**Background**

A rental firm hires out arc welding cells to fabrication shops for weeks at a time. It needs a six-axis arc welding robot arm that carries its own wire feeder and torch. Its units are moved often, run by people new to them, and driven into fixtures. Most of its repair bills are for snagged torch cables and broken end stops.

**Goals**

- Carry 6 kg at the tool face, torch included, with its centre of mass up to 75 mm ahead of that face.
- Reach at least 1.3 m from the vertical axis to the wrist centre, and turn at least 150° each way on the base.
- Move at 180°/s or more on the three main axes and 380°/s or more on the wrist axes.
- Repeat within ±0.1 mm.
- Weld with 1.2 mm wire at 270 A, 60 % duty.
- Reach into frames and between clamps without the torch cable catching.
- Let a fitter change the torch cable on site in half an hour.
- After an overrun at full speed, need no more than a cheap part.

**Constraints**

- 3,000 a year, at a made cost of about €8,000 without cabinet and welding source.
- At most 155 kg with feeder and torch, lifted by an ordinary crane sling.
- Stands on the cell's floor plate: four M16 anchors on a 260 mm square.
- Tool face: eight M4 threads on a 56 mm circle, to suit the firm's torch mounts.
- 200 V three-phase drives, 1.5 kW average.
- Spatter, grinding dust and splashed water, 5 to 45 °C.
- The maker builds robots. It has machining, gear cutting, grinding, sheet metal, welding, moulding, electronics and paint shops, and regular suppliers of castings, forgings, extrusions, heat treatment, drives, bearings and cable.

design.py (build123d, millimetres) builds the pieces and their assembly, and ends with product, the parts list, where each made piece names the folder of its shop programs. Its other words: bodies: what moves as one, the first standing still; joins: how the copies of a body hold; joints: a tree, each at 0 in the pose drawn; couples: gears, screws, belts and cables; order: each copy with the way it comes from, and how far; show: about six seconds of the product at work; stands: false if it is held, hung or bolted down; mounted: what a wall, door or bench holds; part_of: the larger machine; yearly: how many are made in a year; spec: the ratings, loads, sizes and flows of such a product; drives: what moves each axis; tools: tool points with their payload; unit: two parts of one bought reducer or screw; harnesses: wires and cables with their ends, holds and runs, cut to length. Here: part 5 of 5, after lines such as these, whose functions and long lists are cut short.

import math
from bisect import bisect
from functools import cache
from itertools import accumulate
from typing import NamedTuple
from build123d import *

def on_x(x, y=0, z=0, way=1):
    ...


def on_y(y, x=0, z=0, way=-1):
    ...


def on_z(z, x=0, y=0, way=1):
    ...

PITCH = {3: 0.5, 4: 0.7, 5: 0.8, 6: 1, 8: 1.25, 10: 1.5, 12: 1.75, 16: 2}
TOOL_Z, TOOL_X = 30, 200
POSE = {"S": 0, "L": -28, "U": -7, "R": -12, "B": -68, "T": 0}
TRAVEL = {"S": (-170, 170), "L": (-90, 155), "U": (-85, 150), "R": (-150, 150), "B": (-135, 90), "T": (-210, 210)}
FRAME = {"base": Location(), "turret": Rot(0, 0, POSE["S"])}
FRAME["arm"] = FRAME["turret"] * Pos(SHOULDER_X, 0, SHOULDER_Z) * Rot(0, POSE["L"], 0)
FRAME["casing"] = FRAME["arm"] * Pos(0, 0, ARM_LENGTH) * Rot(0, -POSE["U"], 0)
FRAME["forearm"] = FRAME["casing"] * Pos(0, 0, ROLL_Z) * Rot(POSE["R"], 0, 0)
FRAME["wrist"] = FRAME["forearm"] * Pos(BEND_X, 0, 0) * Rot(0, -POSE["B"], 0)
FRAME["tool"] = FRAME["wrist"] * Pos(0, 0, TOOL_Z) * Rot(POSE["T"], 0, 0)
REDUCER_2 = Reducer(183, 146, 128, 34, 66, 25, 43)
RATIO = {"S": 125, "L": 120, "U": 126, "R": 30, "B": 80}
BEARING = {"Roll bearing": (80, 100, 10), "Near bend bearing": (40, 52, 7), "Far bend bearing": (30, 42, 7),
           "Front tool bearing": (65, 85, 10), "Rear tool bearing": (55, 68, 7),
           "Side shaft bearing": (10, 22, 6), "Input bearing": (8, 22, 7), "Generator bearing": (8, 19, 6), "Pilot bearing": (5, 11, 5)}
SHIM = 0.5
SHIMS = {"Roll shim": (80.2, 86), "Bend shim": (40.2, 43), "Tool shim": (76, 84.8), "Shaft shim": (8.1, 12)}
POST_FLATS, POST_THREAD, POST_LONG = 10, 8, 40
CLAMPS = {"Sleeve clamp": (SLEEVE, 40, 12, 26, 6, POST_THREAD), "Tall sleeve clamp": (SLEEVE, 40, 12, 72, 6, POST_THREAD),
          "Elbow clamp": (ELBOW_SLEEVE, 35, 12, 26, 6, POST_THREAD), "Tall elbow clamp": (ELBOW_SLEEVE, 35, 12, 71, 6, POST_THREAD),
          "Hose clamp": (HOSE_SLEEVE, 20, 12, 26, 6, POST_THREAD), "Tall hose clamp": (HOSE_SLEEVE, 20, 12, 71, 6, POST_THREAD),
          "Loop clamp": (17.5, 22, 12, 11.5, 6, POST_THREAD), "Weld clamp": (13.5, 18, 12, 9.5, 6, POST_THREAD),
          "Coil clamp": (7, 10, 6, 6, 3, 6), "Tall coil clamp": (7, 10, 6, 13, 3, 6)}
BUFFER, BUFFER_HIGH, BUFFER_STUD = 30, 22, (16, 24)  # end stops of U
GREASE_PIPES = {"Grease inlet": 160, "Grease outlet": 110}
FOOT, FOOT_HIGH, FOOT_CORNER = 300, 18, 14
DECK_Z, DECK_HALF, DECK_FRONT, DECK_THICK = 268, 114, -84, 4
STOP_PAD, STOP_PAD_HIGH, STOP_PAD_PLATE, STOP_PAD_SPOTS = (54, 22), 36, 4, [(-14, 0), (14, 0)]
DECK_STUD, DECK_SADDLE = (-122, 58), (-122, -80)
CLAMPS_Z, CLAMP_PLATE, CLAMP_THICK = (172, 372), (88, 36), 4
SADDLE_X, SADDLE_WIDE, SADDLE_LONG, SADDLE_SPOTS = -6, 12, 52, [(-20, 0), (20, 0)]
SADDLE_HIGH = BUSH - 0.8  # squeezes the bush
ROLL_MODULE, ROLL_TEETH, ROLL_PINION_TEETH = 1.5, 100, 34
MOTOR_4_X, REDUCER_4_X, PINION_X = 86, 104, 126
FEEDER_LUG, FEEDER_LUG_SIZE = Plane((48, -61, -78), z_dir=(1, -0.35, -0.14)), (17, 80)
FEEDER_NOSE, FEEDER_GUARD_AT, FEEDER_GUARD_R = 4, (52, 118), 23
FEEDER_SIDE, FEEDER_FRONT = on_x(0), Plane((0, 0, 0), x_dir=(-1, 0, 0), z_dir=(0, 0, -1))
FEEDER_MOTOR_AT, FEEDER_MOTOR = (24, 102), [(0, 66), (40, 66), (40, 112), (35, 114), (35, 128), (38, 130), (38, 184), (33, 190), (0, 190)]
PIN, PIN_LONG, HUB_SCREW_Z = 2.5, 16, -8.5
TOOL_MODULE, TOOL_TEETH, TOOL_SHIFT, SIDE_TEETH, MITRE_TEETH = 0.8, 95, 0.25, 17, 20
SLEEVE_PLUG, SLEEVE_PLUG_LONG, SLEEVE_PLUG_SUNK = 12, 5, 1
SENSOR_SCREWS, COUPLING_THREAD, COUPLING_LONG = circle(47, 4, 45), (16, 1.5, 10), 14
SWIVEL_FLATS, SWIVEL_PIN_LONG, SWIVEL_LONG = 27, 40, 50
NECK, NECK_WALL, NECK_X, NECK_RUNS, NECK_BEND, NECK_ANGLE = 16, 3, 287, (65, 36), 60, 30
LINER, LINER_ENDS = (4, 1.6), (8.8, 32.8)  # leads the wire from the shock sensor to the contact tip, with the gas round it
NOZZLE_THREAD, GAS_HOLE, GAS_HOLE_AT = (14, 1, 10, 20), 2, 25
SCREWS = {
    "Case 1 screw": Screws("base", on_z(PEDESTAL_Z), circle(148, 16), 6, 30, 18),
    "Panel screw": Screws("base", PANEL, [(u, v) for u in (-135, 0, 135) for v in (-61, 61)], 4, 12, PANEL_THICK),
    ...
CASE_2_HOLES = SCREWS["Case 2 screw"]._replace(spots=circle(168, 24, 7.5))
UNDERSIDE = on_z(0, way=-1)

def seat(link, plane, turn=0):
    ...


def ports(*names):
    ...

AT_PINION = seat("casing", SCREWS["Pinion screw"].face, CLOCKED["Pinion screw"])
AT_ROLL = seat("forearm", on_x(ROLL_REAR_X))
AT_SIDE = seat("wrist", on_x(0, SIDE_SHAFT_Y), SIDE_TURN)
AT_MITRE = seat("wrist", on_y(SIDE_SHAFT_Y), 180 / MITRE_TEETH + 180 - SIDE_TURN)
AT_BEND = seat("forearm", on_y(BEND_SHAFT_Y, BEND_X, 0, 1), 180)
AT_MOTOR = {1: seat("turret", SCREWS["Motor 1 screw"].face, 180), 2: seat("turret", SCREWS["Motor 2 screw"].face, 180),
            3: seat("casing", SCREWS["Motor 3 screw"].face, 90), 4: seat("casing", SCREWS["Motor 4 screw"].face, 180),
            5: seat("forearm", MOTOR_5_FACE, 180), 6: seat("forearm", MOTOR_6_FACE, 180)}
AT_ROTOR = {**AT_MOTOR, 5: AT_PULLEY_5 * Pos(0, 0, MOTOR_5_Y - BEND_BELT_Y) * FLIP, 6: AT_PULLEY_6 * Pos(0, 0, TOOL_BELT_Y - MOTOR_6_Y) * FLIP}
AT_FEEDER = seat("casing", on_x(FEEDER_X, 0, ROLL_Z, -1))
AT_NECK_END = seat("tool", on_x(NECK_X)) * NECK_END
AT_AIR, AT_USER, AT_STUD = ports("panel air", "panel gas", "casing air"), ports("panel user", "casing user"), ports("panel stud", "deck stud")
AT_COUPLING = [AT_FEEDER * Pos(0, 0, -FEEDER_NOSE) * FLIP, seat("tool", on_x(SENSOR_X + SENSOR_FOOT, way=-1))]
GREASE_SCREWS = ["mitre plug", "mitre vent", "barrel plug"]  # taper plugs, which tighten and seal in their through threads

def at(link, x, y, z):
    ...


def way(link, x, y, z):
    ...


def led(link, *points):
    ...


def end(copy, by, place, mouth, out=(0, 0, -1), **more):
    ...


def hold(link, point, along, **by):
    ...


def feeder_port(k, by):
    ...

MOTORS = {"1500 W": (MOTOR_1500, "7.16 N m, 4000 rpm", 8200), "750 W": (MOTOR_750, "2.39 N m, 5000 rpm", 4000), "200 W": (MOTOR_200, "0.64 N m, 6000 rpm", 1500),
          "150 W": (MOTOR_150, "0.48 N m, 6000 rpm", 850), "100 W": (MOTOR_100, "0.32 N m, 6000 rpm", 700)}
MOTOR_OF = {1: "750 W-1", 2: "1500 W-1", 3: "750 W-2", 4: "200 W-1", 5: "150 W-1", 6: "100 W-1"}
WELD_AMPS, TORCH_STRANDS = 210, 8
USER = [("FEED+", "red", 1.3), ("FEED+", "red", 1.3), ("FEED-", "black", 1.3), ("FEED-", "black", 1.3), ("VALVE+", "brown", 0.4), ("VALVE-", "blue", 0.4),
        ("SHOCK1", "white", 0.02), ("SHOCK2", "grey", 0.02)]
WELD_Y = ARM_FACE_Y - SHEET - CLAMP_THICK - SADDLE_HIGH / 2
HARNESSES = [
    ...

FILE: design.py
    {"name": "Welding cable", "after": "Neck screw-1",
     "ends": {"deck": end("Weld terminal-2", "ring M8", AT_STUD[1], (0, 0, 10), (0, -1, 0), row=[0, 0, 1], mm2=70),
              "feeder": end("Feeder terminal-1", "mould", AT_FEEDER * FEEDER_LUG.location, (0, 0, FEEDER_LUG_SIZE[1]), (0, 0, 1))},
     "holds": {"deck saddle": hold("turret", (*DECK_SADDLE, DECK_Z + DECK_THICK + SADDLE_HIGH / 2), (0, -1, 0), by="Cable bush-3"),
               "wrap": hold("turret", (-110, -164, 272), (0.3, -0.82, -0.48)),
               **{name: hold("arm", (SADDLE_X, WELD_Y, z), (0, 0, 1), by=f"Cable bush-{k}") for k, (name, z) in enumerate(zip(("low", "high"), CLAMPS_Z), 1)}},
     "runs": [{"via": ["deck", 128, "deck saddle"], "cover": "sleeve"}, {"via": ["deck saddle", 86, "wrap"], "cover": "grey spiral"},
              {"via": ["wrap", 594, *led("turret", (-76, -200, 224), (-36, -204, 216), (18, -205, 276), (70, -195, 366), (94, -187, 480)), "low", 200, "high"], "cover": "sleeve"},
              {"via": ["high", 392, *led("arm", (-7, -184, 488), (-12, -187, 564)), *led("casing", (-8, -184, 20), (12, -168, 82)), "feeder"], "cover": "grey sleeve"}],
     "wires": [["WELD", "deck.1", "feeder.1", "70 mm2 silicone black", WELD_AMPS]]},
    {"name": "Gas hose", "ends": {"elbow": end("Air port-4", "fitting", AT_AIR[3], (0, 0, 14), (0, 0, 1), exit=way("casing", 0, 0, -1)), "feeder": feeder_port(0, "fitting")},
     "runs": [{"via": ["elbow", 250, *led("casing", (-26, -78, 215), (-30, -70, 140), (-52, -30, 106)), "feeder"], "cover": "braid"}],
     "cables": [{"kind": "PU hose 6x4", "d": 6, "from": "elbow", "to": "feeder"}]},
    {"name": "Feeder cable", "ends": {"elbow": end("User socket-2", "M12 8", AT_USER[1], (0, 0, 14), (0, 0, 1), exit=way("casing", 0, 0, -1)), "feeder": feeder_port(1, "lead")},
     "runs": [["elbow", 205, *led("casing", (-14, -72, 140), (-30, -24, 110), (-60, 16, 104)), "feeder"]],
     "cables": [{"kind": "8x0.25 control cable", "d": 6, "from": "elbow", "to": "feeder", "cores": [[net, str(pin), str(pin), colour, amps] for pin, (net, colour, amps) in enumerate(USER, 1)]}]},
    {"name": "Feed motor lead",
     "ends": {"motor": end("Feeder motor-1", "lead", AT_FEEDER, (FEEDER_MOTOR_AT[0], 80, FEEDER_MOTOR_AT[1] + 40), (0, 0, 1)), "feeder": feeder_port(2, "lead")},
     "runs": [["motor", 342, *led("casing", (-262, -34, 256), (-304, -40, 205), (-302, -40, 155), (-260, -36, 116), (-205, -16, 104)), "feeder"]],
     "cables": [{"kind": "2x1.5 rubber cable", "d": 9, "from": "motor", "to": "feeder", "cores": [["FEED+", "1", "1", "red", 2.6], ["FEED-", "2", "2", "black", 2.6]]}]},
    # One hollow, torsion-rated cable, with the wire's liner in the middle, the gas round it, then the copper in fine strands. Only R twists it.
    {"name": "Torch cable", "after": "Torch coupling-1",
     "ends": {"feeder": end("Torch coupling-1", "mould", AT_COUPLING[0], (0, 0, COUPLING_LONG), (0, 0, 1)),
              "torch": end("Swivel housing-1", "mould", AT_COUPLING[1], (0, 0, SWIVEL_LONG), (0, 0, 1))},
     "runs": [{"via": ["feeder", 888, *led("forearm", (30, 0, 0), (200, 0, 0), (340, 0, 30), (490, 0, -35), (610, 0, 8)), *led("wrist", (40, 0, 22), (110, 0, TOOL_Z)), "torch"], "cover": "sleeve"}],
     "wires": [*(["WELD", f"feeder.{pin}", f"torch.{pin}", "6 mm2 silicone black", WELD_AMPS / TORCH_STRANDS] for pin in range(1, TORCH_STRANDS + 1)),
               *([net, f"feeder.{pin}", f"torch.{pin}", f"AWG24 PTFE {colour}", amps] for pin, (net, colour, amps) in enumerate(USER[-2:], TORCH_STRANDS + 1))],
     "cables": [{"kind": kind, "d": d, "from": "feeder", "to": "torch"} for kind, d in (("PU hose 6x4", 6), ("wire liner, a close-wound steel spiral hose 4x1.6", LINER[0]))]},
]


# ================================================================ the product
BLUE, BLACK, OLIVE = "#2a7df0 paint", "#1c1c1c paint", "#33331f paint"
CAST, PLATE, GEAR_STEEL = "aluminium A356", "mild steel S235", "alloy steel 42CrMo4"
MADE = {
    "Base": ("cast iron", BLUE), "Turret": (CAST, BLUE), "Lower arm": (CAST, BLUE), "Elbow casing": (CAST, BLUE), "Forearm": (CAST, BLUE), "Wrist body": (CAST, BLUE),
    "Near cover": ("aluminium A380", BLUE), "Far cover": ("aluminium A380", BLUE), "Side cover": ("aluminium A380", BLUE),
    "Connector panel": (PLATE, BLUE), "Blank plate": ("steel DC01", BLUE), "Deck cover": (PLATE, BLUE), "Cheek cover": ("steel DC01", BLUE), "Arm cover": ("steel DC01", BLUE),
    "Clamp plate": (PLATE, "zinc steel"), "Saddle": ("steel DC01", "zinc steel"), "Feeder bracket": (PLATE, "#e4e2dc paint"),
    "Motor plate": ("aluminium 6061-T6", "aluminium"), "Cover gasket": ("rubber NBR", "black rubber"), "Encoder board": ("FR4", "green plastic"),
    "Motor base": ("aluminium 7075-T6", BLUE),
    "Roll shaft": ("steel C45", "steel"), "Roll gear": (GEAR_STEEL, "steel"), "Roll pinion": (GEAR_STEEL, "steel"), "Roll retainer": ("steel C45", "steel"),
    "Roll cap": ("aluminium 6061-T6", BLUE), "Rear plate": ("aluminium 6061-T6", BLUE), "Guide tube": ("acetal (POM)", "black plastic"),
    "Input cap": ("aluminium 6061-T6", "aluminium"), "Bend shaft": ("steel C45", "steel"), "Tool shaft": ("steel C45", "steel"), "Side shaft": (GEAR_STEEL, "steel"),
    "Bearing sleeve": ("steel C45", "steel"), "Near trunnion": ("steel C45", "steel"), "Far trunnion": ("steel C45", "steel"),
    "Tool flange": (GEAR_STEEL, "steel"), "Front cap": ("aluminium 6061-T6", "#8f8a2e anodised aluminium"),
    "Torch mount": ("aluminium 6061-T6", "#1c1c1c anodised aluminium"), "Neck clamp": ("brass C360", "brass"), "Torch neck": ("copper", "copper"), "Tip holder": ("brass C360", "brass"),
    "Neck bush": ("phenolic laminate", "black plastic"), "Neck ferrule": ("brass C360", "brass"), "Eccentric ring": ("steel C45", "steel"), "Bearing ring": ("steel C45", "steel"), "Terminal plate": (PLATE, BLUE),
    "Well seal": ("foam", "black rubber"), "Gate seal": ("foam", "black rubber"), "Swing pin": ("structural steel S355", "zinc steel"), "Swivel stay": ("acetal (POM)", "black plastic"),
}
BEARING_NAME = {"Side shaft bearing": "BEARING 6900", "Pilot bearing": "BEARING 685",
                "Input bearing": "ball bearing 608-2RS, 8 x 22 x 7, sealed", "Generator bearing": "ball bearing 698-2RS, 8 x 19 x 6, sealed",
                "Roll bearing": "angular contact ball bearing 71816 AC, 80 x 100 x 10"}


def thread(male, d, pitch, start, end):
    return {"male": male, "d": d, "pitch": pitch, "from": [0, 0, start], "to": [0, 0, end]}


def threads(screws, face):
    return [{"male": False, "d": screws.d, "pitch": screws.pitch, "from": face.from_local_coords((*spot, 0)), "to": face.from_local_coords((*spot, -screws.thread))} for spot in screws.spots]


def bought(name, grams, finish="steel", material="steel", **more):
    return {"bought": name, "grams": round(grams, 1), "finish": finish, "material": material, **more}


def pulley(teeth, belt, grams, kind, screw_at=0):
    hole = {"male": False, "d": 3, "pitch": 0.5, "from": [9.5, 0, screw_at], "to": [3.5, 0, screw_at]}
    return bought(f"timing pulley 3 mm pitch, {teeth} teeth, {belt} mm belt, bore 8, {kind}", grams, "aluminium", "aluminium", threads=[hole])


def pieces():
    out = {name: {"folder": name.lower().replace(" ", "_"), "material": material, "finish": finish} for name, (material, finish) in MADE.items()}
    for name, screws in SCREWS.items():
        painted = any(word in name for word in ("cover", "cheek", "Deck screw", "Panel", "Blank", "Terminal", "Case 2", "Case 3", "Carrier 3", "Roll cap"))
        out[name] = {"bought": f"ISO{4017 if screws.hexagon else 4762} M{screws.d}x{screws.length}", "finish": BLUE if painted else "blackened steel"}
        if screws.washer:
            out[name] = bought(f"socket head screw M{screws.d}x{screws.length}, class 12.9, with captive hardened washer", 0.0055 * screws.d ** 2 * (screws.length + 3 * screws.d),
                               out[name]["finish"], GEAR_STEEL, threads=[thread(True, screws.d, screws.pitch, -screws.washer, -screws.length)])
    for size, (motor, rating, grams) in MOTORS.items():
        name = f"AC servo motor {size}, 200 V, {rating}, with 24 V brake and absolute encoder"
        end = [thread(False, 5, 0.8, -motor.reach, 14 - motor.reach)] if motor.large else []
        out |= {f"Stator {size}": bought(name, 0.55 * grams, OLIVE), f"Rotor {size}": bought(name, 0.22 * grams, threads=end),
                f"Brake {size}": bought(name, 0.18 * grams, OLIVE), f"Encoder {size}": bought(name, 0.05 * grams, BLACK, "plastic")}
    for k, rating, grams in ((1, "42, 126 to 1, 412", 6300), (2, "60, 121 to 1, 600", 8900), (3, "25, 126 to 1, 245", 3800)):
        name = f"two-stage cycloidal reducer with main bearings, size {rating} N m"
        out |= {f"Reducer {k} case": bought(name, 0.4 * grams, BLUE), f"Reducer {k} input gear": bought(name, 0.04 * grams),
                f"Reducer {k} carrier": bought(name, 0.56 * grams, BLUE if k == 3 else "steel", threads=threads(SCREWS[f"Carrier {k} screw"], UNDERSIDE))}
    out["Reducer 2 case"]["threads"] = threads(CASE_2_HOLES, on_z(REDUCER_2.flange_to))
    for name, (bore, outside, wide) in BEARING.items():
        sold, grams = BEARING_NAME.get(name, f"thin section ball bearing {bore} x {outside} x {wide}, sealed"), 0.0045 * (outside ** 2 - bore ** 2) * wide
        out |= {f"{name} inner": bought(sold, 0.4 * grams), f"{name} outer": bought(sold, 0.6 * grams)}
    roll_unit, cup_set = "strain wave reducer, unit 17 with output bearing, 30 to 1, 8.8 N m", "strain wave reducer, stock cup set of size 17, 32.5 long, hub drilled for a pin, 80 to 1, 22 N m"
    feeder, sensor = "insulated four-roll feed unit with 24 V 60 W gear motor and gas valve", "torch shock sensor with insulated current and gas passage and keyed neck socket, 350 A"
    d, pitch, long = COUPLING_THREAD
    battery = "battery drawer with two AA lithium cells in parallel, 3.6 V 4.8 Ah"
    swivel = "insulated rotating power pin of the torch cable M16x1.5, 350 A, with gas and wire passage and two slip rings"
    stop_pad = "block buffer 54 x 22 x 36, urethane 95 Shore A bonded to a steel plate"
    return out | {
        "Reducer 4 housing": bought(roll_unit, 480, threads=threads(SCREWS["Motor 4 screw"], Plane.XY)),
        "Reducer 4 output": bought(roll_unit, 150, threads=threads(SCREWS["Pinion screw"], on_z(MOTOR_4_X - PINION_X, way=-1))),
        "Reducer 4 wave generator": bought(roll_unit, 70),
        "Circular spline": bought(cup_set, 75), "Flexspline": bought(cup_set, 30), "Wave generator": bought(cup_set, 45),
        "Mitre gear": bought("carburised and lapped mitre gear, module 1.25, 20 teeth, bore 8", 26),
        "Bend pulley": pulley(30, 6, 15, "keyway, flanges"), "Plain pulley": pulley(30, 6, 10, "keyway, no flanges, no hub"),
        "Small pulley": pulley(16, 8, 7, "flanges", HUB_SCREW_Z), "Large pulley": pulley(60, 8, 60, "keyway, no flanges"),
        **{name: bought(f"shim ring {bore} x {outside} x {SHIM}, from a set in steps of 0.01", 0.0062 * SHIM * (outside ** 2 - bore ** 2)) for name, (bore, outside) in SHIMS.items()},
        "Bend belt": bought("timing belt 3 mm pitch, 6 wide, endless, 615 long", 8, "black rubber", "rubber", flexible=True),
        "Tool belt": bought("timing belt 3 mm pitch, 8 wide, endless, 789 long", 14, "black rubber", "rubber", flexible=True),
        "Roll seal": bought("rotary shaft seal 100 x 120 x 12, NBR", 55, "black rubber", "rubber NBR"),
        "Rear roll seal": bought("rotary shaft seal 84 x 94 x 5, NBR", 12, "black rubber", "rubber NBR"),
        "Input seal": bought("rotary shaft seal 8 x 15 x 3, NBR", 1, "black rubber", "rubber NBR"),
        "Tool seal": bought("rotary shaft seal 62 x 76 x 6, NBR", 14, "black rubber", "rubber NBR"),
        "Sealing cap": bought("bore sealing cap 28 x 4, NBR", 5, "black rubber", "rubber NBR"),
        "Key": bought("parallel key DIN 6885 A 5 x 5 x 28", 5), "Pulley key": bought("parallel key DIN 6885 A 3 x 3 x 8", 0.6),
        "Spring pin": bought("spring pin ISO 8752 2.5 x 16", 0.4), "Stop pin": bought("hardened dowel pin ISO 8734 16 m6 x 45", 71),
        "Dowel pin": {"bought": "ISO2338 4x10"}, "Pulley screw": {"bought": "ISO4026 M3x4"}, "Sleeve screw": {"bought": "ISO4026 M4x6"},
        "Grease screw": bought("taper screw plug M6x1, thread to DIN 158, 6 long", 1, BLUE, threads=[thread(True, 6, 1, 0, -6)]),
        "Shoulder seal": {"bought": "ORING 142x2"}, "Roll stop pin": bought("hardened dowel pin ISO 8734 8 m6 x 18", 7),
        **{name: bought(f"grease extension pipe M10x1, {length} long, with {cap}", 0.42 * length, "zinc steel", threads=[thread(True, 10, 1, 0, -8)])
           for (name, length), cap in zip(GREASE_PIPES.items(), ("cone nipple", "relief valve"))},
        "Buffer stud": bought("urethane covered stop bolt M16, head 30 x 22", 85, BLUE, threads=[thread(True, 16, 2, 0, -BUFFER_STUD[1])]),
        "Buffer sleeve": bought("urethane covered stop bolt M16, head 30 x 22", 10, BLUE, "rubber"),
        "Stop pad plate": bought(stop_pad, 34, BLUE), "Stop pad": bought(stop_pad, 38, BLUE, "rubber"),
        "Swing pin sleeve": bought("urethane tube 19.5 x 26, 37 long, 90 Shore A", 10, "black rubber", "rubber"),
        "Cable bush": bought("slit cable bush 13.5 x 20 x 32 with flared mouths, EPDM", 6, "black rubber", "rubber EPDM"),
        "Root dowel": {"bought": "ISO2338 6x16"}, "Bond nut": {"bought": "ISO4035 M6"},
        "Sleeve plug": bought("flush screw plug M12x1, 5 long", 4, BLUE, threads=[thread(True, SLEEVE_PLUG, 1, 0, -SLEEVE_PLUG_LONG)]),
        "Felt strip": bought("self-adhesive felt strip 4 x 6, 876 long", 6, "#303030 plastic", "felt"),
        "Grommet": bought("split sealing insert 18 x 8 for three cables", 2, "black rubber", "rubber"),
        "Terminal boot": bought("angled rubber boot for an M8 cable lug", 18, "black rubber", "rubber"),
        "Battery box": bought(battery, 14, "black plastic", "plastic"), "Backup battery": bought(battery, 40, "black plastic", "plastic"),
        "Bond stud": bought("earth stud M4 with lock nut and toothed collar, M6", 5, "nickel", "brass", threads=[thread(True, 6, 1, 0, -POST_THREAD)]),
        "Torch coupling": bought("power pin of the torch cable with insulated union nut M16x1.5", 70, "black plastic", "brass", threads=[thread(True, d, pitch, 0, -long)]),
        "Swivel pin": bought(swivel, 100, "black plastic", "brass", threads=[thread(True, d, pitch, 0, -long)]), "Swivel housing": bought(swivel, 90, "black plastic", "brass"),
        "Screw plug": bought("screw plug DIN 908 M10x1", 6, "blackened steel", threads=[thread(True, 10, 1, 0, -6)]),
        "Vent plug": bought("taper screw plug DIN 906 M10x1", 4, BLUE, threads=[thread(True, 10, 1, 0, -8)]),
        "Tie post": bought("hexagon standoff, male M6, 40 long", 28, "zinc steel", threads=[thread(True, 6, 1, 0, -POST_THREAD)]),
        **{name: bought(f"hinged cable clamp with rubber lining, bore {bore}, on an M{size} stem, {stem} to its middle", (0.01 * bore + 0.017 * stem) * size ** 2, "zinc steel",
                        threads=[thread(True, size, PITCH[size], 0, -deep)]) for name, (bore, _, _, stem, size, deep) in CLAMPS.items()},
        "Anchor": bought("anchor bolt M16 with nut and washer", 110, "#6b6046 paint", hosted=True, threads=[thread(True, 16, 2, 0, -FOOT_HIGH)]),
        "Power connector": bought("modular heavy-duty bulkhead connector, 250 V, 9 crimp contacts of 40 A, 24 of 10 A, and frame earths", 190, "grey paint", "aluminium"),
        "Encoder connector": bought("heavy-duty bulkhead connector, 25 crimp contacts, 50 V 5 A", 140, "grey paint", "aluminium"),
        "Air port": bought("push-in bulkhead union for 6 mm hose, M12x1", 16, "nickel", "brass", threads=[thread(True, 12, 1, 0, -10)]),
        "User socket": bought("M12 panel socket, 8 poles, M16x1.5", 18, "nickel", "brass", threads=[thread(True, 16, 1.5, 0, -10)]),
        "Weld terminal": bought("insulated feed-through stud M8 with lock nuts, 300 A, M16x1.5", 45, "black plastic", "brass", threads=[thread(True, 16, 1.5, 0, -10)]),
        "Earth stud": bought("earth stud M6 with lock nuts and toothed collar, M12x1", 28, "nickel", "brass", threads=[thread(True, 12, 1, 0, -10)]),
        "Feeder body": bought(feeder, 1600, BLACK, "aluminium", threads=[*threads(SCREWS["Feeder screw"], FEEDER_FRONT), thread(False, d, pitch, -FEEDER_NOSE, long - FEEDER_NOSE)]),
        "Feeder motor": bought(feeder, 1500, OLIVE), "Feeder guard": bought(feeder, 200, "#8e96a8 plastic", "plastic"),
        "Feeder frame": bought(feeder, 30, "#f0efe8 paint", "aluminium"), "Feed roll": bought(feeder, 160), "Pressure roll": bought(feeder, 160),
        "Feeder terminal": bought(feeder, 280, "#3a4050 plastic", "brass"), "Feed lever": bought(feeder, 35, "zinc steel"),
        "Shock sensor foot": bought(sensor, 70, "#1c1c1c anodised aluminium", "aluminium"),
        "Shock sensor body": bought(sensor, 380, "aluminium", "aluminium", threads=[thread(False, d, pitch, 0, long)]),
        "Shock sensor spindle": bought(sensor, 58, "brass", "brass"), "Shock sensor boot": bought(sensor, 15, "black rubber", "rubber"),
        "Shock sensor collet": bought(sensor, 6, "black plastic", "phenolic"),
        "Neck jacket": bought("silicone glass-fibre insulating sleeving, bore 16, wall 1.5", 12, "black rubber", "silicone"),
        "Neck seal": {"bought": "ORING 7.5x1.5"},
        "Neck liner": bought("close-wound spring liner 4 x 1.6 for 1.2 mm welding wire", 11, material="spring steel", flexible=True),
        "Contact tip": bought("contact tip M6 for 1.2 mm wire", 12, "copper", "copper", threads=[thread(True, 6, 1, 40, 33)]),
        "Gas nozzle": bought("insulated gas nozzle, bore 16, M14x1", 60, "nickel", "copper", threads=[thread(False, *NOZZLE_THREAD)]),
    }


def copies(*names):
    """Copies by name: a set of screws gives all of its own, a piece without a number its first."""
    return [copy for name in names for copy in (numbered(name, 1, len(SCREWS[name].spots)) if name in SCREWS else [name if name[-2] == "-" else name + "-1"])]


def numbered(name, first, last):
    return [f"{name}-{k}" for k in range(first, last + 1)]


def motor_case(k):
    return [f"{part} {MOTOR_OF[k]}" for part in ("Stator", "Brake", "Encoder")]


def bearing(name, k=1):
    return [f"{name} inner-{k}", f"{name} outer-{k}"]


FEEDER_PARTS = ["Feeder body", "Feeder motor", "Feeder guard", "Feeder frame", "Feeder terminal", *(f"{name}-{k}" for name in ("Feed roll", "Pressure roll", "Feed lever") for k in (1, 2))]
SENSOR_PARTS = [f"Shock sensor {part}" for part in ("foot", "body", "spindle", "boot", "collet")]
BODIES = {
    "base": [],
    "turret": copies("Turret", "Motor base", "Reducer 1 carrier", "Reducer 2 carrier", "Deck cover", "Cheek cover", "Cheek cover-2", "Encoder board", "Saddle-3",
                     "Weld terminal-2", "Terminal boot-2", "Vent plug", "Grease outlet", "Well seal", "Loop clamp-2", "Weld clamp-2", "Tall sleeve clamp", "Cable bush-3",
                     *numbered("Stop pad plate", 1, 2), *numbered("Stop pad", 1, 2), *motor_case(1), *motor_case(2)),
    "arm": copies("Lower arm", "Stop pin", "Reducer 2 case", "Shoulder seal", "Reducer 3 carrier", "Arm cover", "Clamp plate", "Clamp plate-2", "Saddle", "Saddle-2", "Sleeve clamp", "Elbow clamp", "Hose clamp",
                  "Screw plug", "Screw plug-2", "Bond stud-2", "Cable bush", "Cable bush-2"),
    "casing": copies("Elbow casing", "Reducer 3 case", "Side cover", "Gate seal", "Grommet", "Reducer 4 housing", "Eccentric ring", "Roll cap", "Roll seal", "Roll stop pin-2", "Roll stop pin-3",
                     "Roll bearing outer", "Roll bearing outer-2", "Bearing ring", "Rear plate", "Coil clamp", "Feeder bracket", *FEEDER_PARTS, "Torch coupling",
                     "Encoder board-2", "Air port-3", "Air port-4", "User socket-2", "Tie post", "Tie post-2", "Tall elbow clamp", "Tall hose clamp", "Screw plug-3", "Vent plug-2", "Vent plug-3",
                     "Rear roll seal", *numbered("Buffer stud", 1, 2), *numbered("Buffer sleeve", 1, 2), *motor_case(3), *motor_case(4)),
    "forearm": copies("Forearm", "Roll shaft", "Roll gear", "Roll shim", "Roll stop pin", "Key", "Roll retainer", "Guide tube", "Tall coil clamp", "Roll bearing inner", "Roll bearing inner-2",
                      "Cover gasket", "Cover gasket-2", "Near cover", "Far cover", "Motor plate", "Motor plate-2", "Bend belt", "Tool belt", "Circular spline", "Input cap",
                      "Generator bearing outer", "Near bend bearing outer", "Far bend bearing outer", "Encoder board-3", "Tie post-3", "Bond stud-3", "Root dowel", "Input seal-2",
                      *motor_case(5), *motor_case(6)),
    "wrist": copies("Wrist body", "Near trunnion", "Far trunnion", "Bend shim", "Flexspline", "Near bend bearing inner", "Far bend bearing inner", "Pilot bearing outer", "Input bearing outer",
                    "Input bearing outer-2", "Side shaft bearing outer", "Side shaft bearing outer-2", "Bearing sleeve", "Sleeve screw", "Sealing cap", "Front cap", "Tool shim", "Tool seal",
                    "Front tool bearing outer", "Rear tool bearing outer", "Input seal", "Sleeve plug", "Swivel stay", "Swivel housing", *numbered("Grease screw", 1, 4)),
    "tool": copies("Tool flange", "Front tool bearing inner", "Rear tool bearing inner", "Dowel pin", "Dowel pin-2", "Torch mount", *SENSOR_PARTS, "Swivel pin",
                   "Neck clamp", "Neck seal", "Torch neck", "Neck bush", "Neck jacket", "Neck ferrule", "Neck liner", "Tip holder", "Contact tip", "Gas nozzle"),
    **{f"rotor {k}": copies(f"Rotor {MOTOR_OF[k]}", f"Reducer {k} input gear", f"Input {k} screw") for k in (1, 2, 3)},
    "rotor 4": copies("Rotor 200 W", "Reducer 4 wave generator", "Input 4 screw"),
    "roll pinion": copies("Roll pinion", "Reducer 4 output", "Pinion screw"),
    "rotor 5": copies("Rotor 150 W", "Bend pulley", "Pulley screw"),
    "bend input": copies("Bend shaft", "Wave generator", "Spring pin-3", "Shaft shim-3", "Plain pulley", "Pulley key-2", "Pulley screw-2", "Pilot bearing inner", "Generator bearing inner"),
    "rotor 6": copies("Rotor 100 W", "Small pulley", "Pulley screw-3"),
    "tool input": copies("Tool shaft", "Mitre gear", "Spring pin", "Shaft shim", "Pulley key", "Large pulley", "Pulley screw-4", "Input bearing inner", "Input bearing inner-2"),
    "side shaft": copies("Side shaft", "Mitre gear-2", "Spring pin-2", "Shaft shim-2", "Side shaft bearing inner", "Side shaft bearing inner-2"),
}
for set_name, screw_set in SCREWS.items():
    if not set_name.startswith(("Input", "Pinion")):
        BODIES[screw_set.link] += copies(set_name)

PRESSED = [("Roll bearing inner", "Roll shaft"), ("Roll bearing inner-2", "Roll shaft"), ("Roll bearing outer", "Elbow casing"), ("Roll bearing outer-2", "Roll cap"),
           ("Roll seal", "Roll cap"), ("Tool seal", "Front cap"), ("Sealing cap", "Wrist body"), ("Dowel pin", "Tool flange"), ("Stop pin", "Lower arm"), ("Swing pin sleeve", "Swing pin"),
           ("Rear roll seal", "Elbow casing"), ("Input seal", "Near trunnion"), ("Input seal-2", "Input cap"), ("Root dowel", "Roll shaft"), ("Roll pinion", "Reducer 4 output"),
           ("Swivel housing", "Swivel stay"),
           *((f"{side} bend bearing {ring}", on) for side in ("Near", "Far") for ring, on in (("inner", f"{side} trunnion"), ("outer", "Forearm"))),
           *((f"{end} tool bearing {ring}", on) for end in ("Front", "Rear") for ring, on in (("inner", "Tool flange"), ("outer", "Wrist body"))),
           *((f"Side shaft bearing {ring}-{k}", on) for k in (1, 2) for ring, on in (("inner", "Side shaft"), ("outer", "Bearing sleeve"))),
           *((f"Input bearing {ring}-{k}", on) for k in (1, 2) for ring, on in (("inner", "Tool shaft"), ("outer", "Near trunnion"))),
           ("Generator bearing inner", "Bend shaft"), ("Generator bearing outer", "Input cap"), ("Pilot bearing outer", "Far trunnion"),
           ("Spring pin", "Tool shaft"), ("Spring pin-2", "Side shaft"), ("Spring pin-3", "Bend shaft"), ("Roll gear", "Roll shaft"), ("Dowel pin-2", "Torch mount"),
           ("Roll stop pin", "Roll gear"), ("Roll stop pin-2", "Roll cap"), ("Roll stop pin-3", "Roll cap"),
           ("Grommet", "Elbow casing"), ("Terminal boot", "Weld terminal"), ("Terminal boot-2", "Weld terminal-2")]
STUCK = [("Felt strip", "Base"), ("Swing pin", "Base"), ("Well seal", "Turret"), ("Gate seal", "Elbow casing"), ("Neck bush", "Torch neck"),
         *((f"Stop pad-{k}", f"Stop pad plate-{k}") for k in (1, 2))]


def hinge(name, on, moves, place):
    joint = {"name": name, "type": "hinge", "on": on, "moves": moves, "at": place.position, "axis": place.z_axis.direction}
    return joint | ({"range": [end - POSE[name] for end in TRAVEL[name]]} if name in TRAVEL else {})


def put(way, travel, *names):
    return {"put": [copy for name in names for copy in ([name] if name[0] == "@" else copies(name))], "from": way, "travel": travel}


def fasten(name, reach=10):
    screws = SCREWS[name]
    return put(seat(screws.link, screws.face).z_axis.direction, screws.length + reach, name)


def group(name, first, *steps):
    return {"group": name, "steps": [{"put": copies(*first)}, *steps]}


def main_motor(k):
    out = AT_MOTOR[k].z_axis.direction
    return [group(f"drive {k}", [*motor_case(k), f"Rotor {MOTOR_OF[k]}"], put(-out, 50, f"Reducer {k} input gear"), fasten(f"Input {k} screw")),
            put(out, 380 if k == 1 else 150, f"@drive {k}"), fasten(f"Motor {k} screw")]


def wrist_motor(k, wheel, screw, belt):
    """The belt goes over the flanged pulley first and slides on the plain one; the plate then tensions it."""
    out = -AT_MOTOR[k].z_axis.direction
    return [group(f"drive {k}", [*motor_case(k), f"Rotor {MOTOR_OF[k]}"], put(out, 30, f"Motor plate-{k - 4}"), fasten(f"Motor {k} screw", 120),
                  put(out, 25, wheel), put(AT_ROTOR[k].x_axis.direction, 15, screw)),
            put(out, 150, f"@drive {k}"), put(out, 20, belt), fasten(f"Plate {k} screw")]


def order():
    up, near, back = Vector(0, 0, 1), way("arm", 0, -1, 0), Vector(-1, 0, 0)
    ahead, side, tip = way("casing", 1, 0, 0), way("forearm", 0, -1, 0), way("wrist", 1, 0, 0)
    arc = AT_NECK_END.z_axis.direction
    return [
        group("base", ["Base"], put(-up, 120, "Screw plug-4", "Screw plug-5")), {"put": ["@base"]}, put(up, 40, *numbered("Anchor", 1, 4)),
        put(up, 80, "Swing pin"), put(up, 45, "Swing pin sleeve"),
        put(up, 180, "Loop clamp", "Weld clamp", "Bond stud"), put(up, 10, "Felt strip"), put(up, 80, "Reducer 1 case", "Reducer 1 carrier"), fasten("Case 1 screw"),
        group("turret", ["Turret"], put(-up, 50, "Motor base"), fasten("Motor base screw"), put(-up, 20, "Loop clamp-2", "Weld clamp-2"),
              {"put": ["Tall sleeve clamp-1"], "path": [up * (POST_THREAD + 1), near * 80]}, {"put": ["Well seal-1"], "path": [back * 30, up * 80]},
              *(put(near, 60, f"Stop pad plate-{k}", f"Stop pad-{k}") for k in (1, 2)), fasten("Front pad screw", STOP_PAD_HIGH), fasten("Rear pad screw", STOP_PAD_HIGH)),
        put(up, 80, "@turret"), fasten("Carrier 1 screw"), put(up, 160, "Grease outlet"), *main_motor(1),
        put(up, 100, "Encoder board"), fasten("Turret board screw"),
        put(near, 60, "Reducer 2 case", "Reducer 2 carrier"), fasten("Carrier 2 screw"), *main_motor(2), put(near, 30, "Shoulder seal"),
        group("arm", ["Lower arm"], put(-near, 40, "Stop pin")),
        put(near, 80, "@arm"), fasten("Case 2 screw"), put(near, 80, "Sleeve clamp", "Elbow clamp", "Hose clamp", "Bond stud-2"), put(near, 20, "Screw plug"), put(back, 15, "Vent plug"),
        group("elbow", ["Elbow casing"], put(near, 60, "Reducer 3 case", "Reducer 3 carrier"), fasten("Case 3 screw"), put(near, 60, "Tall elbow clamp", "Tall hose clamp"),
              put(-near, 20, "Tie post", "Tie post-2", "Grommet"), *(put(near, 40, f"Buffer stud-{k}", f"Buffer sleeve-{k}") for k in (1, 2)),
              put(near, 100, "Encoder board-2"), fasten("Casing board screw"), put(-ahead, 30, "Air port-3", "Air port-4", "User socket-2"),
              put(ahead, 80, "Rear roll seal"), put(ahead, 70, *bearing("Roll bearing")), put(ahead, 60, "Bearing ring"), fasten("Bearing ring screw")),
        put(-near, 40, "@elbow"), fasten("Carrier 3 screw"), *main_motor(3), put(near, 30, "Screw plug-2"), put(-ahead, 15, "Vent plug-2"),
        group("roll gear", ["Roll gear"], put(ahead, 20, "Roll stop pin")),
        group("roll shaft", ["Roll cap"], put(-ahead, 20, "Roll stop pin-2", "Roll stop pin-3"), put(ahead, 40, *bearing("Roll bearing", 2)), put(ahead, 20, "Roll seal"),
              put(ahead, 100, "Roll shaft"), put(-ahead, 70, "Roll shim"), put(AT_ROLL.x_axis.direction, 60, "Key"), put(-ahead, 70, "@roll gear")),
        put(ahead, 80, "@roll shaft"), fasten("Roll cap screw"), put(-ahead, 80, "Roll retainer"), fasten("Retainer screw"),
        group("reducer 4", ["Reducer 4 housing", "Reducer 4 output"], put(ahead, 30, "Eccentric ring"), put(ahead, 20, "Roll pinion"), fasten("Pinion screw")),
        put(-ahead, 130, "@reducer 4"), fasten("Reducer 4 screw"),
        group("drive 4", [*motor_case(4), "Rotor 200 W"], put(ahead, 30, "Reducer 4 wave generator"), fasten("Input 4 screw")),
        put(-ahead, 60, "@drive 4"), fasten("Motor 4 screw", 170), put(-near, 20, "Screw plug-3"), put(ports("roll vent")[0].z_axis.direction, 15, "Vent plug-3"),
        put(ahead, 20, "Root dowel"), put(ahead, 30, "Forearm"), {"put": copies("Root screw"), "path": [ahead * 290, way("forearm", 0, 0, 1) * 120]},
        {"put": ["Bond stud-3"], "path": [-side * 20, way("forearm", 0, 0, 1) * 10, -side * 120]}, put(-side, 130, "Tie post-3"),
        put(-ahead, 190, "Guide tube"), fasten("Guide screw"), put(-ahead, 80, "Tall coil clamp"),
        group("rear plate", ["Rear plate"], put(ahead, 20, "Coil clamp")), put(-ahead, 30, "@rear plate"), fasten("Rear plate screw"),
        group("side shaft", ["Side shaft"], put(-tip, 100, *bearing("Side shaft bearing", 2)), put(-tip, 100, "Bearing sleeve"), put(-tip, 30, *bearing("Side shaft bearing")),
              put(-tip, 20, "Shaft shim-2"), put(-tip, 20, "Mitre gear-2"), put(AT_SIDE.x_axis.direction, 20, "Spring pin-2")),
        group("flange", ["Tool flange"], put(-tip, 20, *bearing("Rear tool bearing")), put(tip, 40, *bearing("Front tool bearing"))),
        group("front cap", ["Front cap"], put(-tip, 20, "Tool seal")),
        group("wrist", ["Wrist body"], put(-tip, 170, "@side shaft"), put(tip, 100, "@flange"), put(tip, 30, "Tool shim"), put(tip, 30, "@front cap"), fasten("Front cap screw"),
              put(side, 15, "Sleeve screw", "Sleeve plug"), put(-tip, 15, "Sealing cap"), put(-tip, 230, "Swivel stay"), fasten("Stay screw"),
              *(put(place.z_axis.direction, 15, f"Grease screw-{k}") for k, place in enumerate(ports(*GREASE_SCREWS), 1))),
        put(tip, 120, "@wrist"),
        group("tool shaft", ["Tool shaft"], put(-side, 25, *bearing("Input bearing"))),
        group("near trunnion", ["Near trunnion"], put(-side, 20, "Bend shim"), put(-side, 20, *bearing("Near bend bearing")),
              put(-side, 20, "Input seal"), put(-side, 40, "@tool shaft"), put(side, 30, *bearing("Input bearing", 2)),
              put(-side, 20, "Shaft shim"), put(-side, 20, "Mitre gear"), put(AT_MITRE.x_axis.direction, 30, "Spring pin")),
        put(side, 50, "@near trunnion"), fasten("Near trunnion screw"), put(AT_MITRE.x_axis.direction, 8, "Pulley key"),
        put(side, 20, "Large pulley"), put(AT_MITRE.x_axis.direction, 30, "Pulley screw-4"),
        group("far trunnion", ["Far trunnion"], put(side, 20, *bearing("Far bend bearing")), put(-side, 10, *bearing("Pilot bearing"))),
        put(-side, 60, "@far trunnion"), put(-side, 50, "Flexspline", "Circular spline"), fasten("Far trunnion screw"),
        group("bend input", ["Bend shaft"], put(-side, 40, "Wave generator"), put(AT_BEND.x_axis.direction, 25, "Spring pin-3"), put(-side, 25, "Shaft shim-3"),
              put(-side, 25, *bearing("Generator bearing")), put(-side, 35, "Input cap"), put(-side, 20, "Input seal-2"), put(AT_BEND.x_axis.direction, 8, "Pulley key-2")),
        put(-side, 50, "@bend input"), fasten("Spline screw"), fasten("Bend grease screw"),
        put(-side, 20, "Plain pulley"), put(AT_BEND.x_axis.direction, 15, "Pulley screw-2"),
        *wrist_motor(5, "Bend pulley", "Pulley screw", "Bend belt"), *wrist_motor(6, "Small pulley", "Pulley screw-3", "Tool belt"),
        put(-side, 30, "Encoder board-3"), fasten("Forearm board screw"),
        group("panel", ["Connector panel"], put(back, 30, "Power connector", "Encoder connector"), fasten("Connector screw"), put(back, 10, "Terminal plate"), fasten("Terminal plate screw"),
              put(back, 40, "Air port", "Air port-2", "User socket", "Weld terminal", "Earth stud"),
              put(-back, 20, *numbered("Bond stud", 4, 6)), put(back, 10, *numbered("Bond nut", 1, 3)),
              put(-back, 20, "Battery box", "Backup battery"), fasten("Battery screw"), put(back, 10, "Blank plate"), fasten("Blank screw")),
        put(back, 45, "@panel"), fasten("Panel screw"), put(back, 180, "Grease inlet"), put(back, 30, "Terminal boot"),
        group("deck", ["Deck cover"], put(up, 40, "Weld terminal-2")), put(up, 45, "@deck"), fasten("Deck screw"),
        put(near, 20, "Cheek cover"), fasten("Near cheek screw"), put(-near, 20, "Cheek cover-2"), fasten("Far cheek screw"),
        put(near, 20, "Arm cover"), put(near, 20, "Clamp plate", "Clamp plate-2"), fasten("Clamp plate screw"),
        put(near, 70, "Gate seal"), put(near, 80, "Side cover"), fasten("Side cover screw"),
        put(side, 20, "Cover gasket"), put(side, 20, "Near cover"), fasten("Near cover screw"), put(-side, 30, "Cover gasket-2"), put(-side, 30, "Far cover"), fasten("Far cover screw"),
        put(-ahead, 30, "Feeder bracket"), fasten("Bracket screw"), put(-ahead, 40, *FEEDER_PARTS), fasten("Feeder screw"),
        put(tip, 15, "Dowel pin"), put(tip, 20, "Torch mount"), fasten("Mount screw"), put(tip, 15, "Dowel pin-2"), put(ahead, 20, "Torch coupling"),
        group("sensor", SENSOR_PARTS, put(-tip, 30, "Swivel pin", "Swivel housing")), put(tip, 60, "@sensor"), fasten("Sensor screw"), put(tip, 30, "Neck seal"), put(tip, 40, "Neck clamp"),
        group("torch", ["Torch neck"], put(arc, 20, "Tip holder"), put(-tip, 45, "Neck bush"), {"put": ["Neck jacket-1"], "in_place": "threaded"}, put(arc, 60, "Neck ferrule"),
              {"put": ["Neck liner-1"], "in_place": "threaded"}, put(arc, 15, "Contact tip"), put(arc, 70, "Gas nozzle")), put(tip, 55, "@torch"), fasten("Neck screw"),
        put(near, 25, "Cable bush", "Cable bush-2"), put(up, 25, "Cable bush-3"),
        put(near, 25, "Saddle", "Saddle-2"), fasten("Lower saddle screw"), fasten("Upper saddle screw"), put(up, 25, "Saddle-3"), fasten("Deck saddle screw"), put(up, 30, "Terminal boot-2"),
    ]


def drive(joint, k, rated, peak, speed, **more):
    return {"joint": joint, "by": [f"Stator {MOTOR_OF[k]}", f"Rotor {MOTOR_OF[k]}"], "rated": rated, "peak": peak, "speed": speed, "brake": True, **more}


product = {
    "name": "Six-axis arc welding robot",
    "yearly": 3000,
    "pieces": pieces(),
    "bodies": BODIES,
    # Inner rings are pressed on their journals. Outer rings are pushed into H7 seats with retaining compound, and seals, cap and small pins are
    # drawn as they sit, without their oversize; all are listed as pressed. The tip holder is silver brazed by torch
    "joins": [*([*copies(*pair), "press"] for pair in PRESSED), *([*copies(*pair), "glue"] for pair in STUCK),
              ["Neck clamp-1", "Shock sensor collet-1", "clamp"], ["Neck clamp-1", "Neck bush-1", "clamp"],
              ["Tip holder-1", "Torch neck-1", "solder"], ["Neck ferrule-1", "Neck jacket-1", "crimp"]],
    "joints": [
        hinge("S", "base", "turret", FRAME["turret"]), hinge("L", "turret", "arm", seat("arm", on_y(0, way=1))), hinge("U", "arm", "casing", seat("casing", on_y(0))),
        hinge("R", "casing", "forearm", AT_ROLL), hinge("B", "forearm", "wrist", seat("wrist", on_y(0))), hinge("T", "wrist", "tool", seat("tool", on_x(TOOL_X))),
        *(hinge(f"motor {k}", link, f"rotor {k}", AT_MOTOR[k]) for k, link in enumerate(("turret", "turret", "casing", "casing", "forearm", "forearm"), 1)),
        hinge("roll pinion", "casing", "roll pinion", AT_PINION), hinge("bend input", "forearm", "bend input", AT_BEND),
        hinge("side shaft", "wrist", "side shaft", AT_SIDE), hinge("tool input", "wrist", "tool input", AT_MITRE)],
    "couples": [
        {"follows": "motor 1", "drive": "S", "ratio": RATIO["S"], "between": copies("Reducer 1 input gear", "Reducer 1 carrier"), "unit": True},
        {"follows": "motor 2", "drive": "L", "ratio": -RATIO["L"], "between": copies("Reducer 2 input gear", "Reducer 2 case"), "unit": True},
        {"follows": "motor 3", "drive": "U", "ratio": RATIO["U"], "between": copies("Reducer 3 input gear", "Reducer 3 carrier"), "unit": True},
        {"follows": "roll pinion", "drive": "R", "ratio": -ROLL_TEETH / ROLL_PINION_TEETH, "between": copies("Roll pinion", "Roll gear")},
        {"follows": "motor 4", "drive": "roll pinion", "ratio": RATIO["R"], "between": copies("Reducer 4 wave generator", "Reducer 4 output"), "unit": True},
        {"follows": "bend input", "drive": "B", "ratio": RATIO["B"], "between": copies("Wave generator", "Flexspline"), "unit": True},
        {"follows": "motor 5", "drive": "bend input", "between": copies("Bend pulley", "Plain pulley"), "belt": "Bend belt-1"},
        {"follows": "side shaft", "drive": "T", "ratio": -TOOL_TEETH / SIDE_TEETH, "between": copies("Side shaft", "Tool flange")},
        {"follows": "tool input", "drive": "side shaft", "ratio": -1, "between": copies("Mitre gear", "Mitre gear-2")},
        {"follows": "motor 6", "drive": "tool input", "between": copies("Small pulley", "Large pulley"), "belt": "Tool belt-1"}],
    "drives": [drive("S", 1, 235, 710, 230), drive("L", 2, 600, 1500, 200), drive("U", 3, 240, 610, 230),
               drive("R", 4, 24.7, 45, 408), drive("B", 5, 22, 43, 430), drive("T", 6, 6, 18, 630, **{"with": "B"})],
    # The torch counts as part of the payload, whose centre may lie 75 beyond the flange at the full 6 kg.
    "tools": [{"on": "Tool flange-1", "at": at("tool", TOOL_X, 0, 0), "payload_kg": 6}],
    "harnesses": HARNESSES,
    "order": order(),
    "show": [{"move": {"S": -35, "L": 58, "U": -8, "R": 42, "B": 23, "T": -110}, "seconds": 1.6},
             {"move": {"S": 0, "L": 42, "U": -26, "R": 12, "B": 23, "T": 0}, "seconds": 1.5, "steady": True},
             {"move": {"S": 35, "L": 58, "U": -8, "R": -18, "B": 23, "T": 110}, "seconds": 1.5, "steady": True},
             {"move": {"S": 0, "L": 0, "U": 0, "R": 0, "B": 0, "T": 0}, "seconds": 1.6}],
    "stands": False,
    "mounted": ["Base-1"],
    "part_of": "arc welding cell",  # its floor plate takes the anchor bolts
    "spec": {"grams": 137000, "volts": 200, "watts": 1500, "mates": [["Base-1", "holes 260"], ["Tool flange-1", "PCD 56"]],
             "flows": [{"of": "argon", "bar": 0.1, "in": at("tool", NECK_X + 5, 0, 0), "out": (AT_NECK_END * Pos(6, 0, 64)).position}]},
}
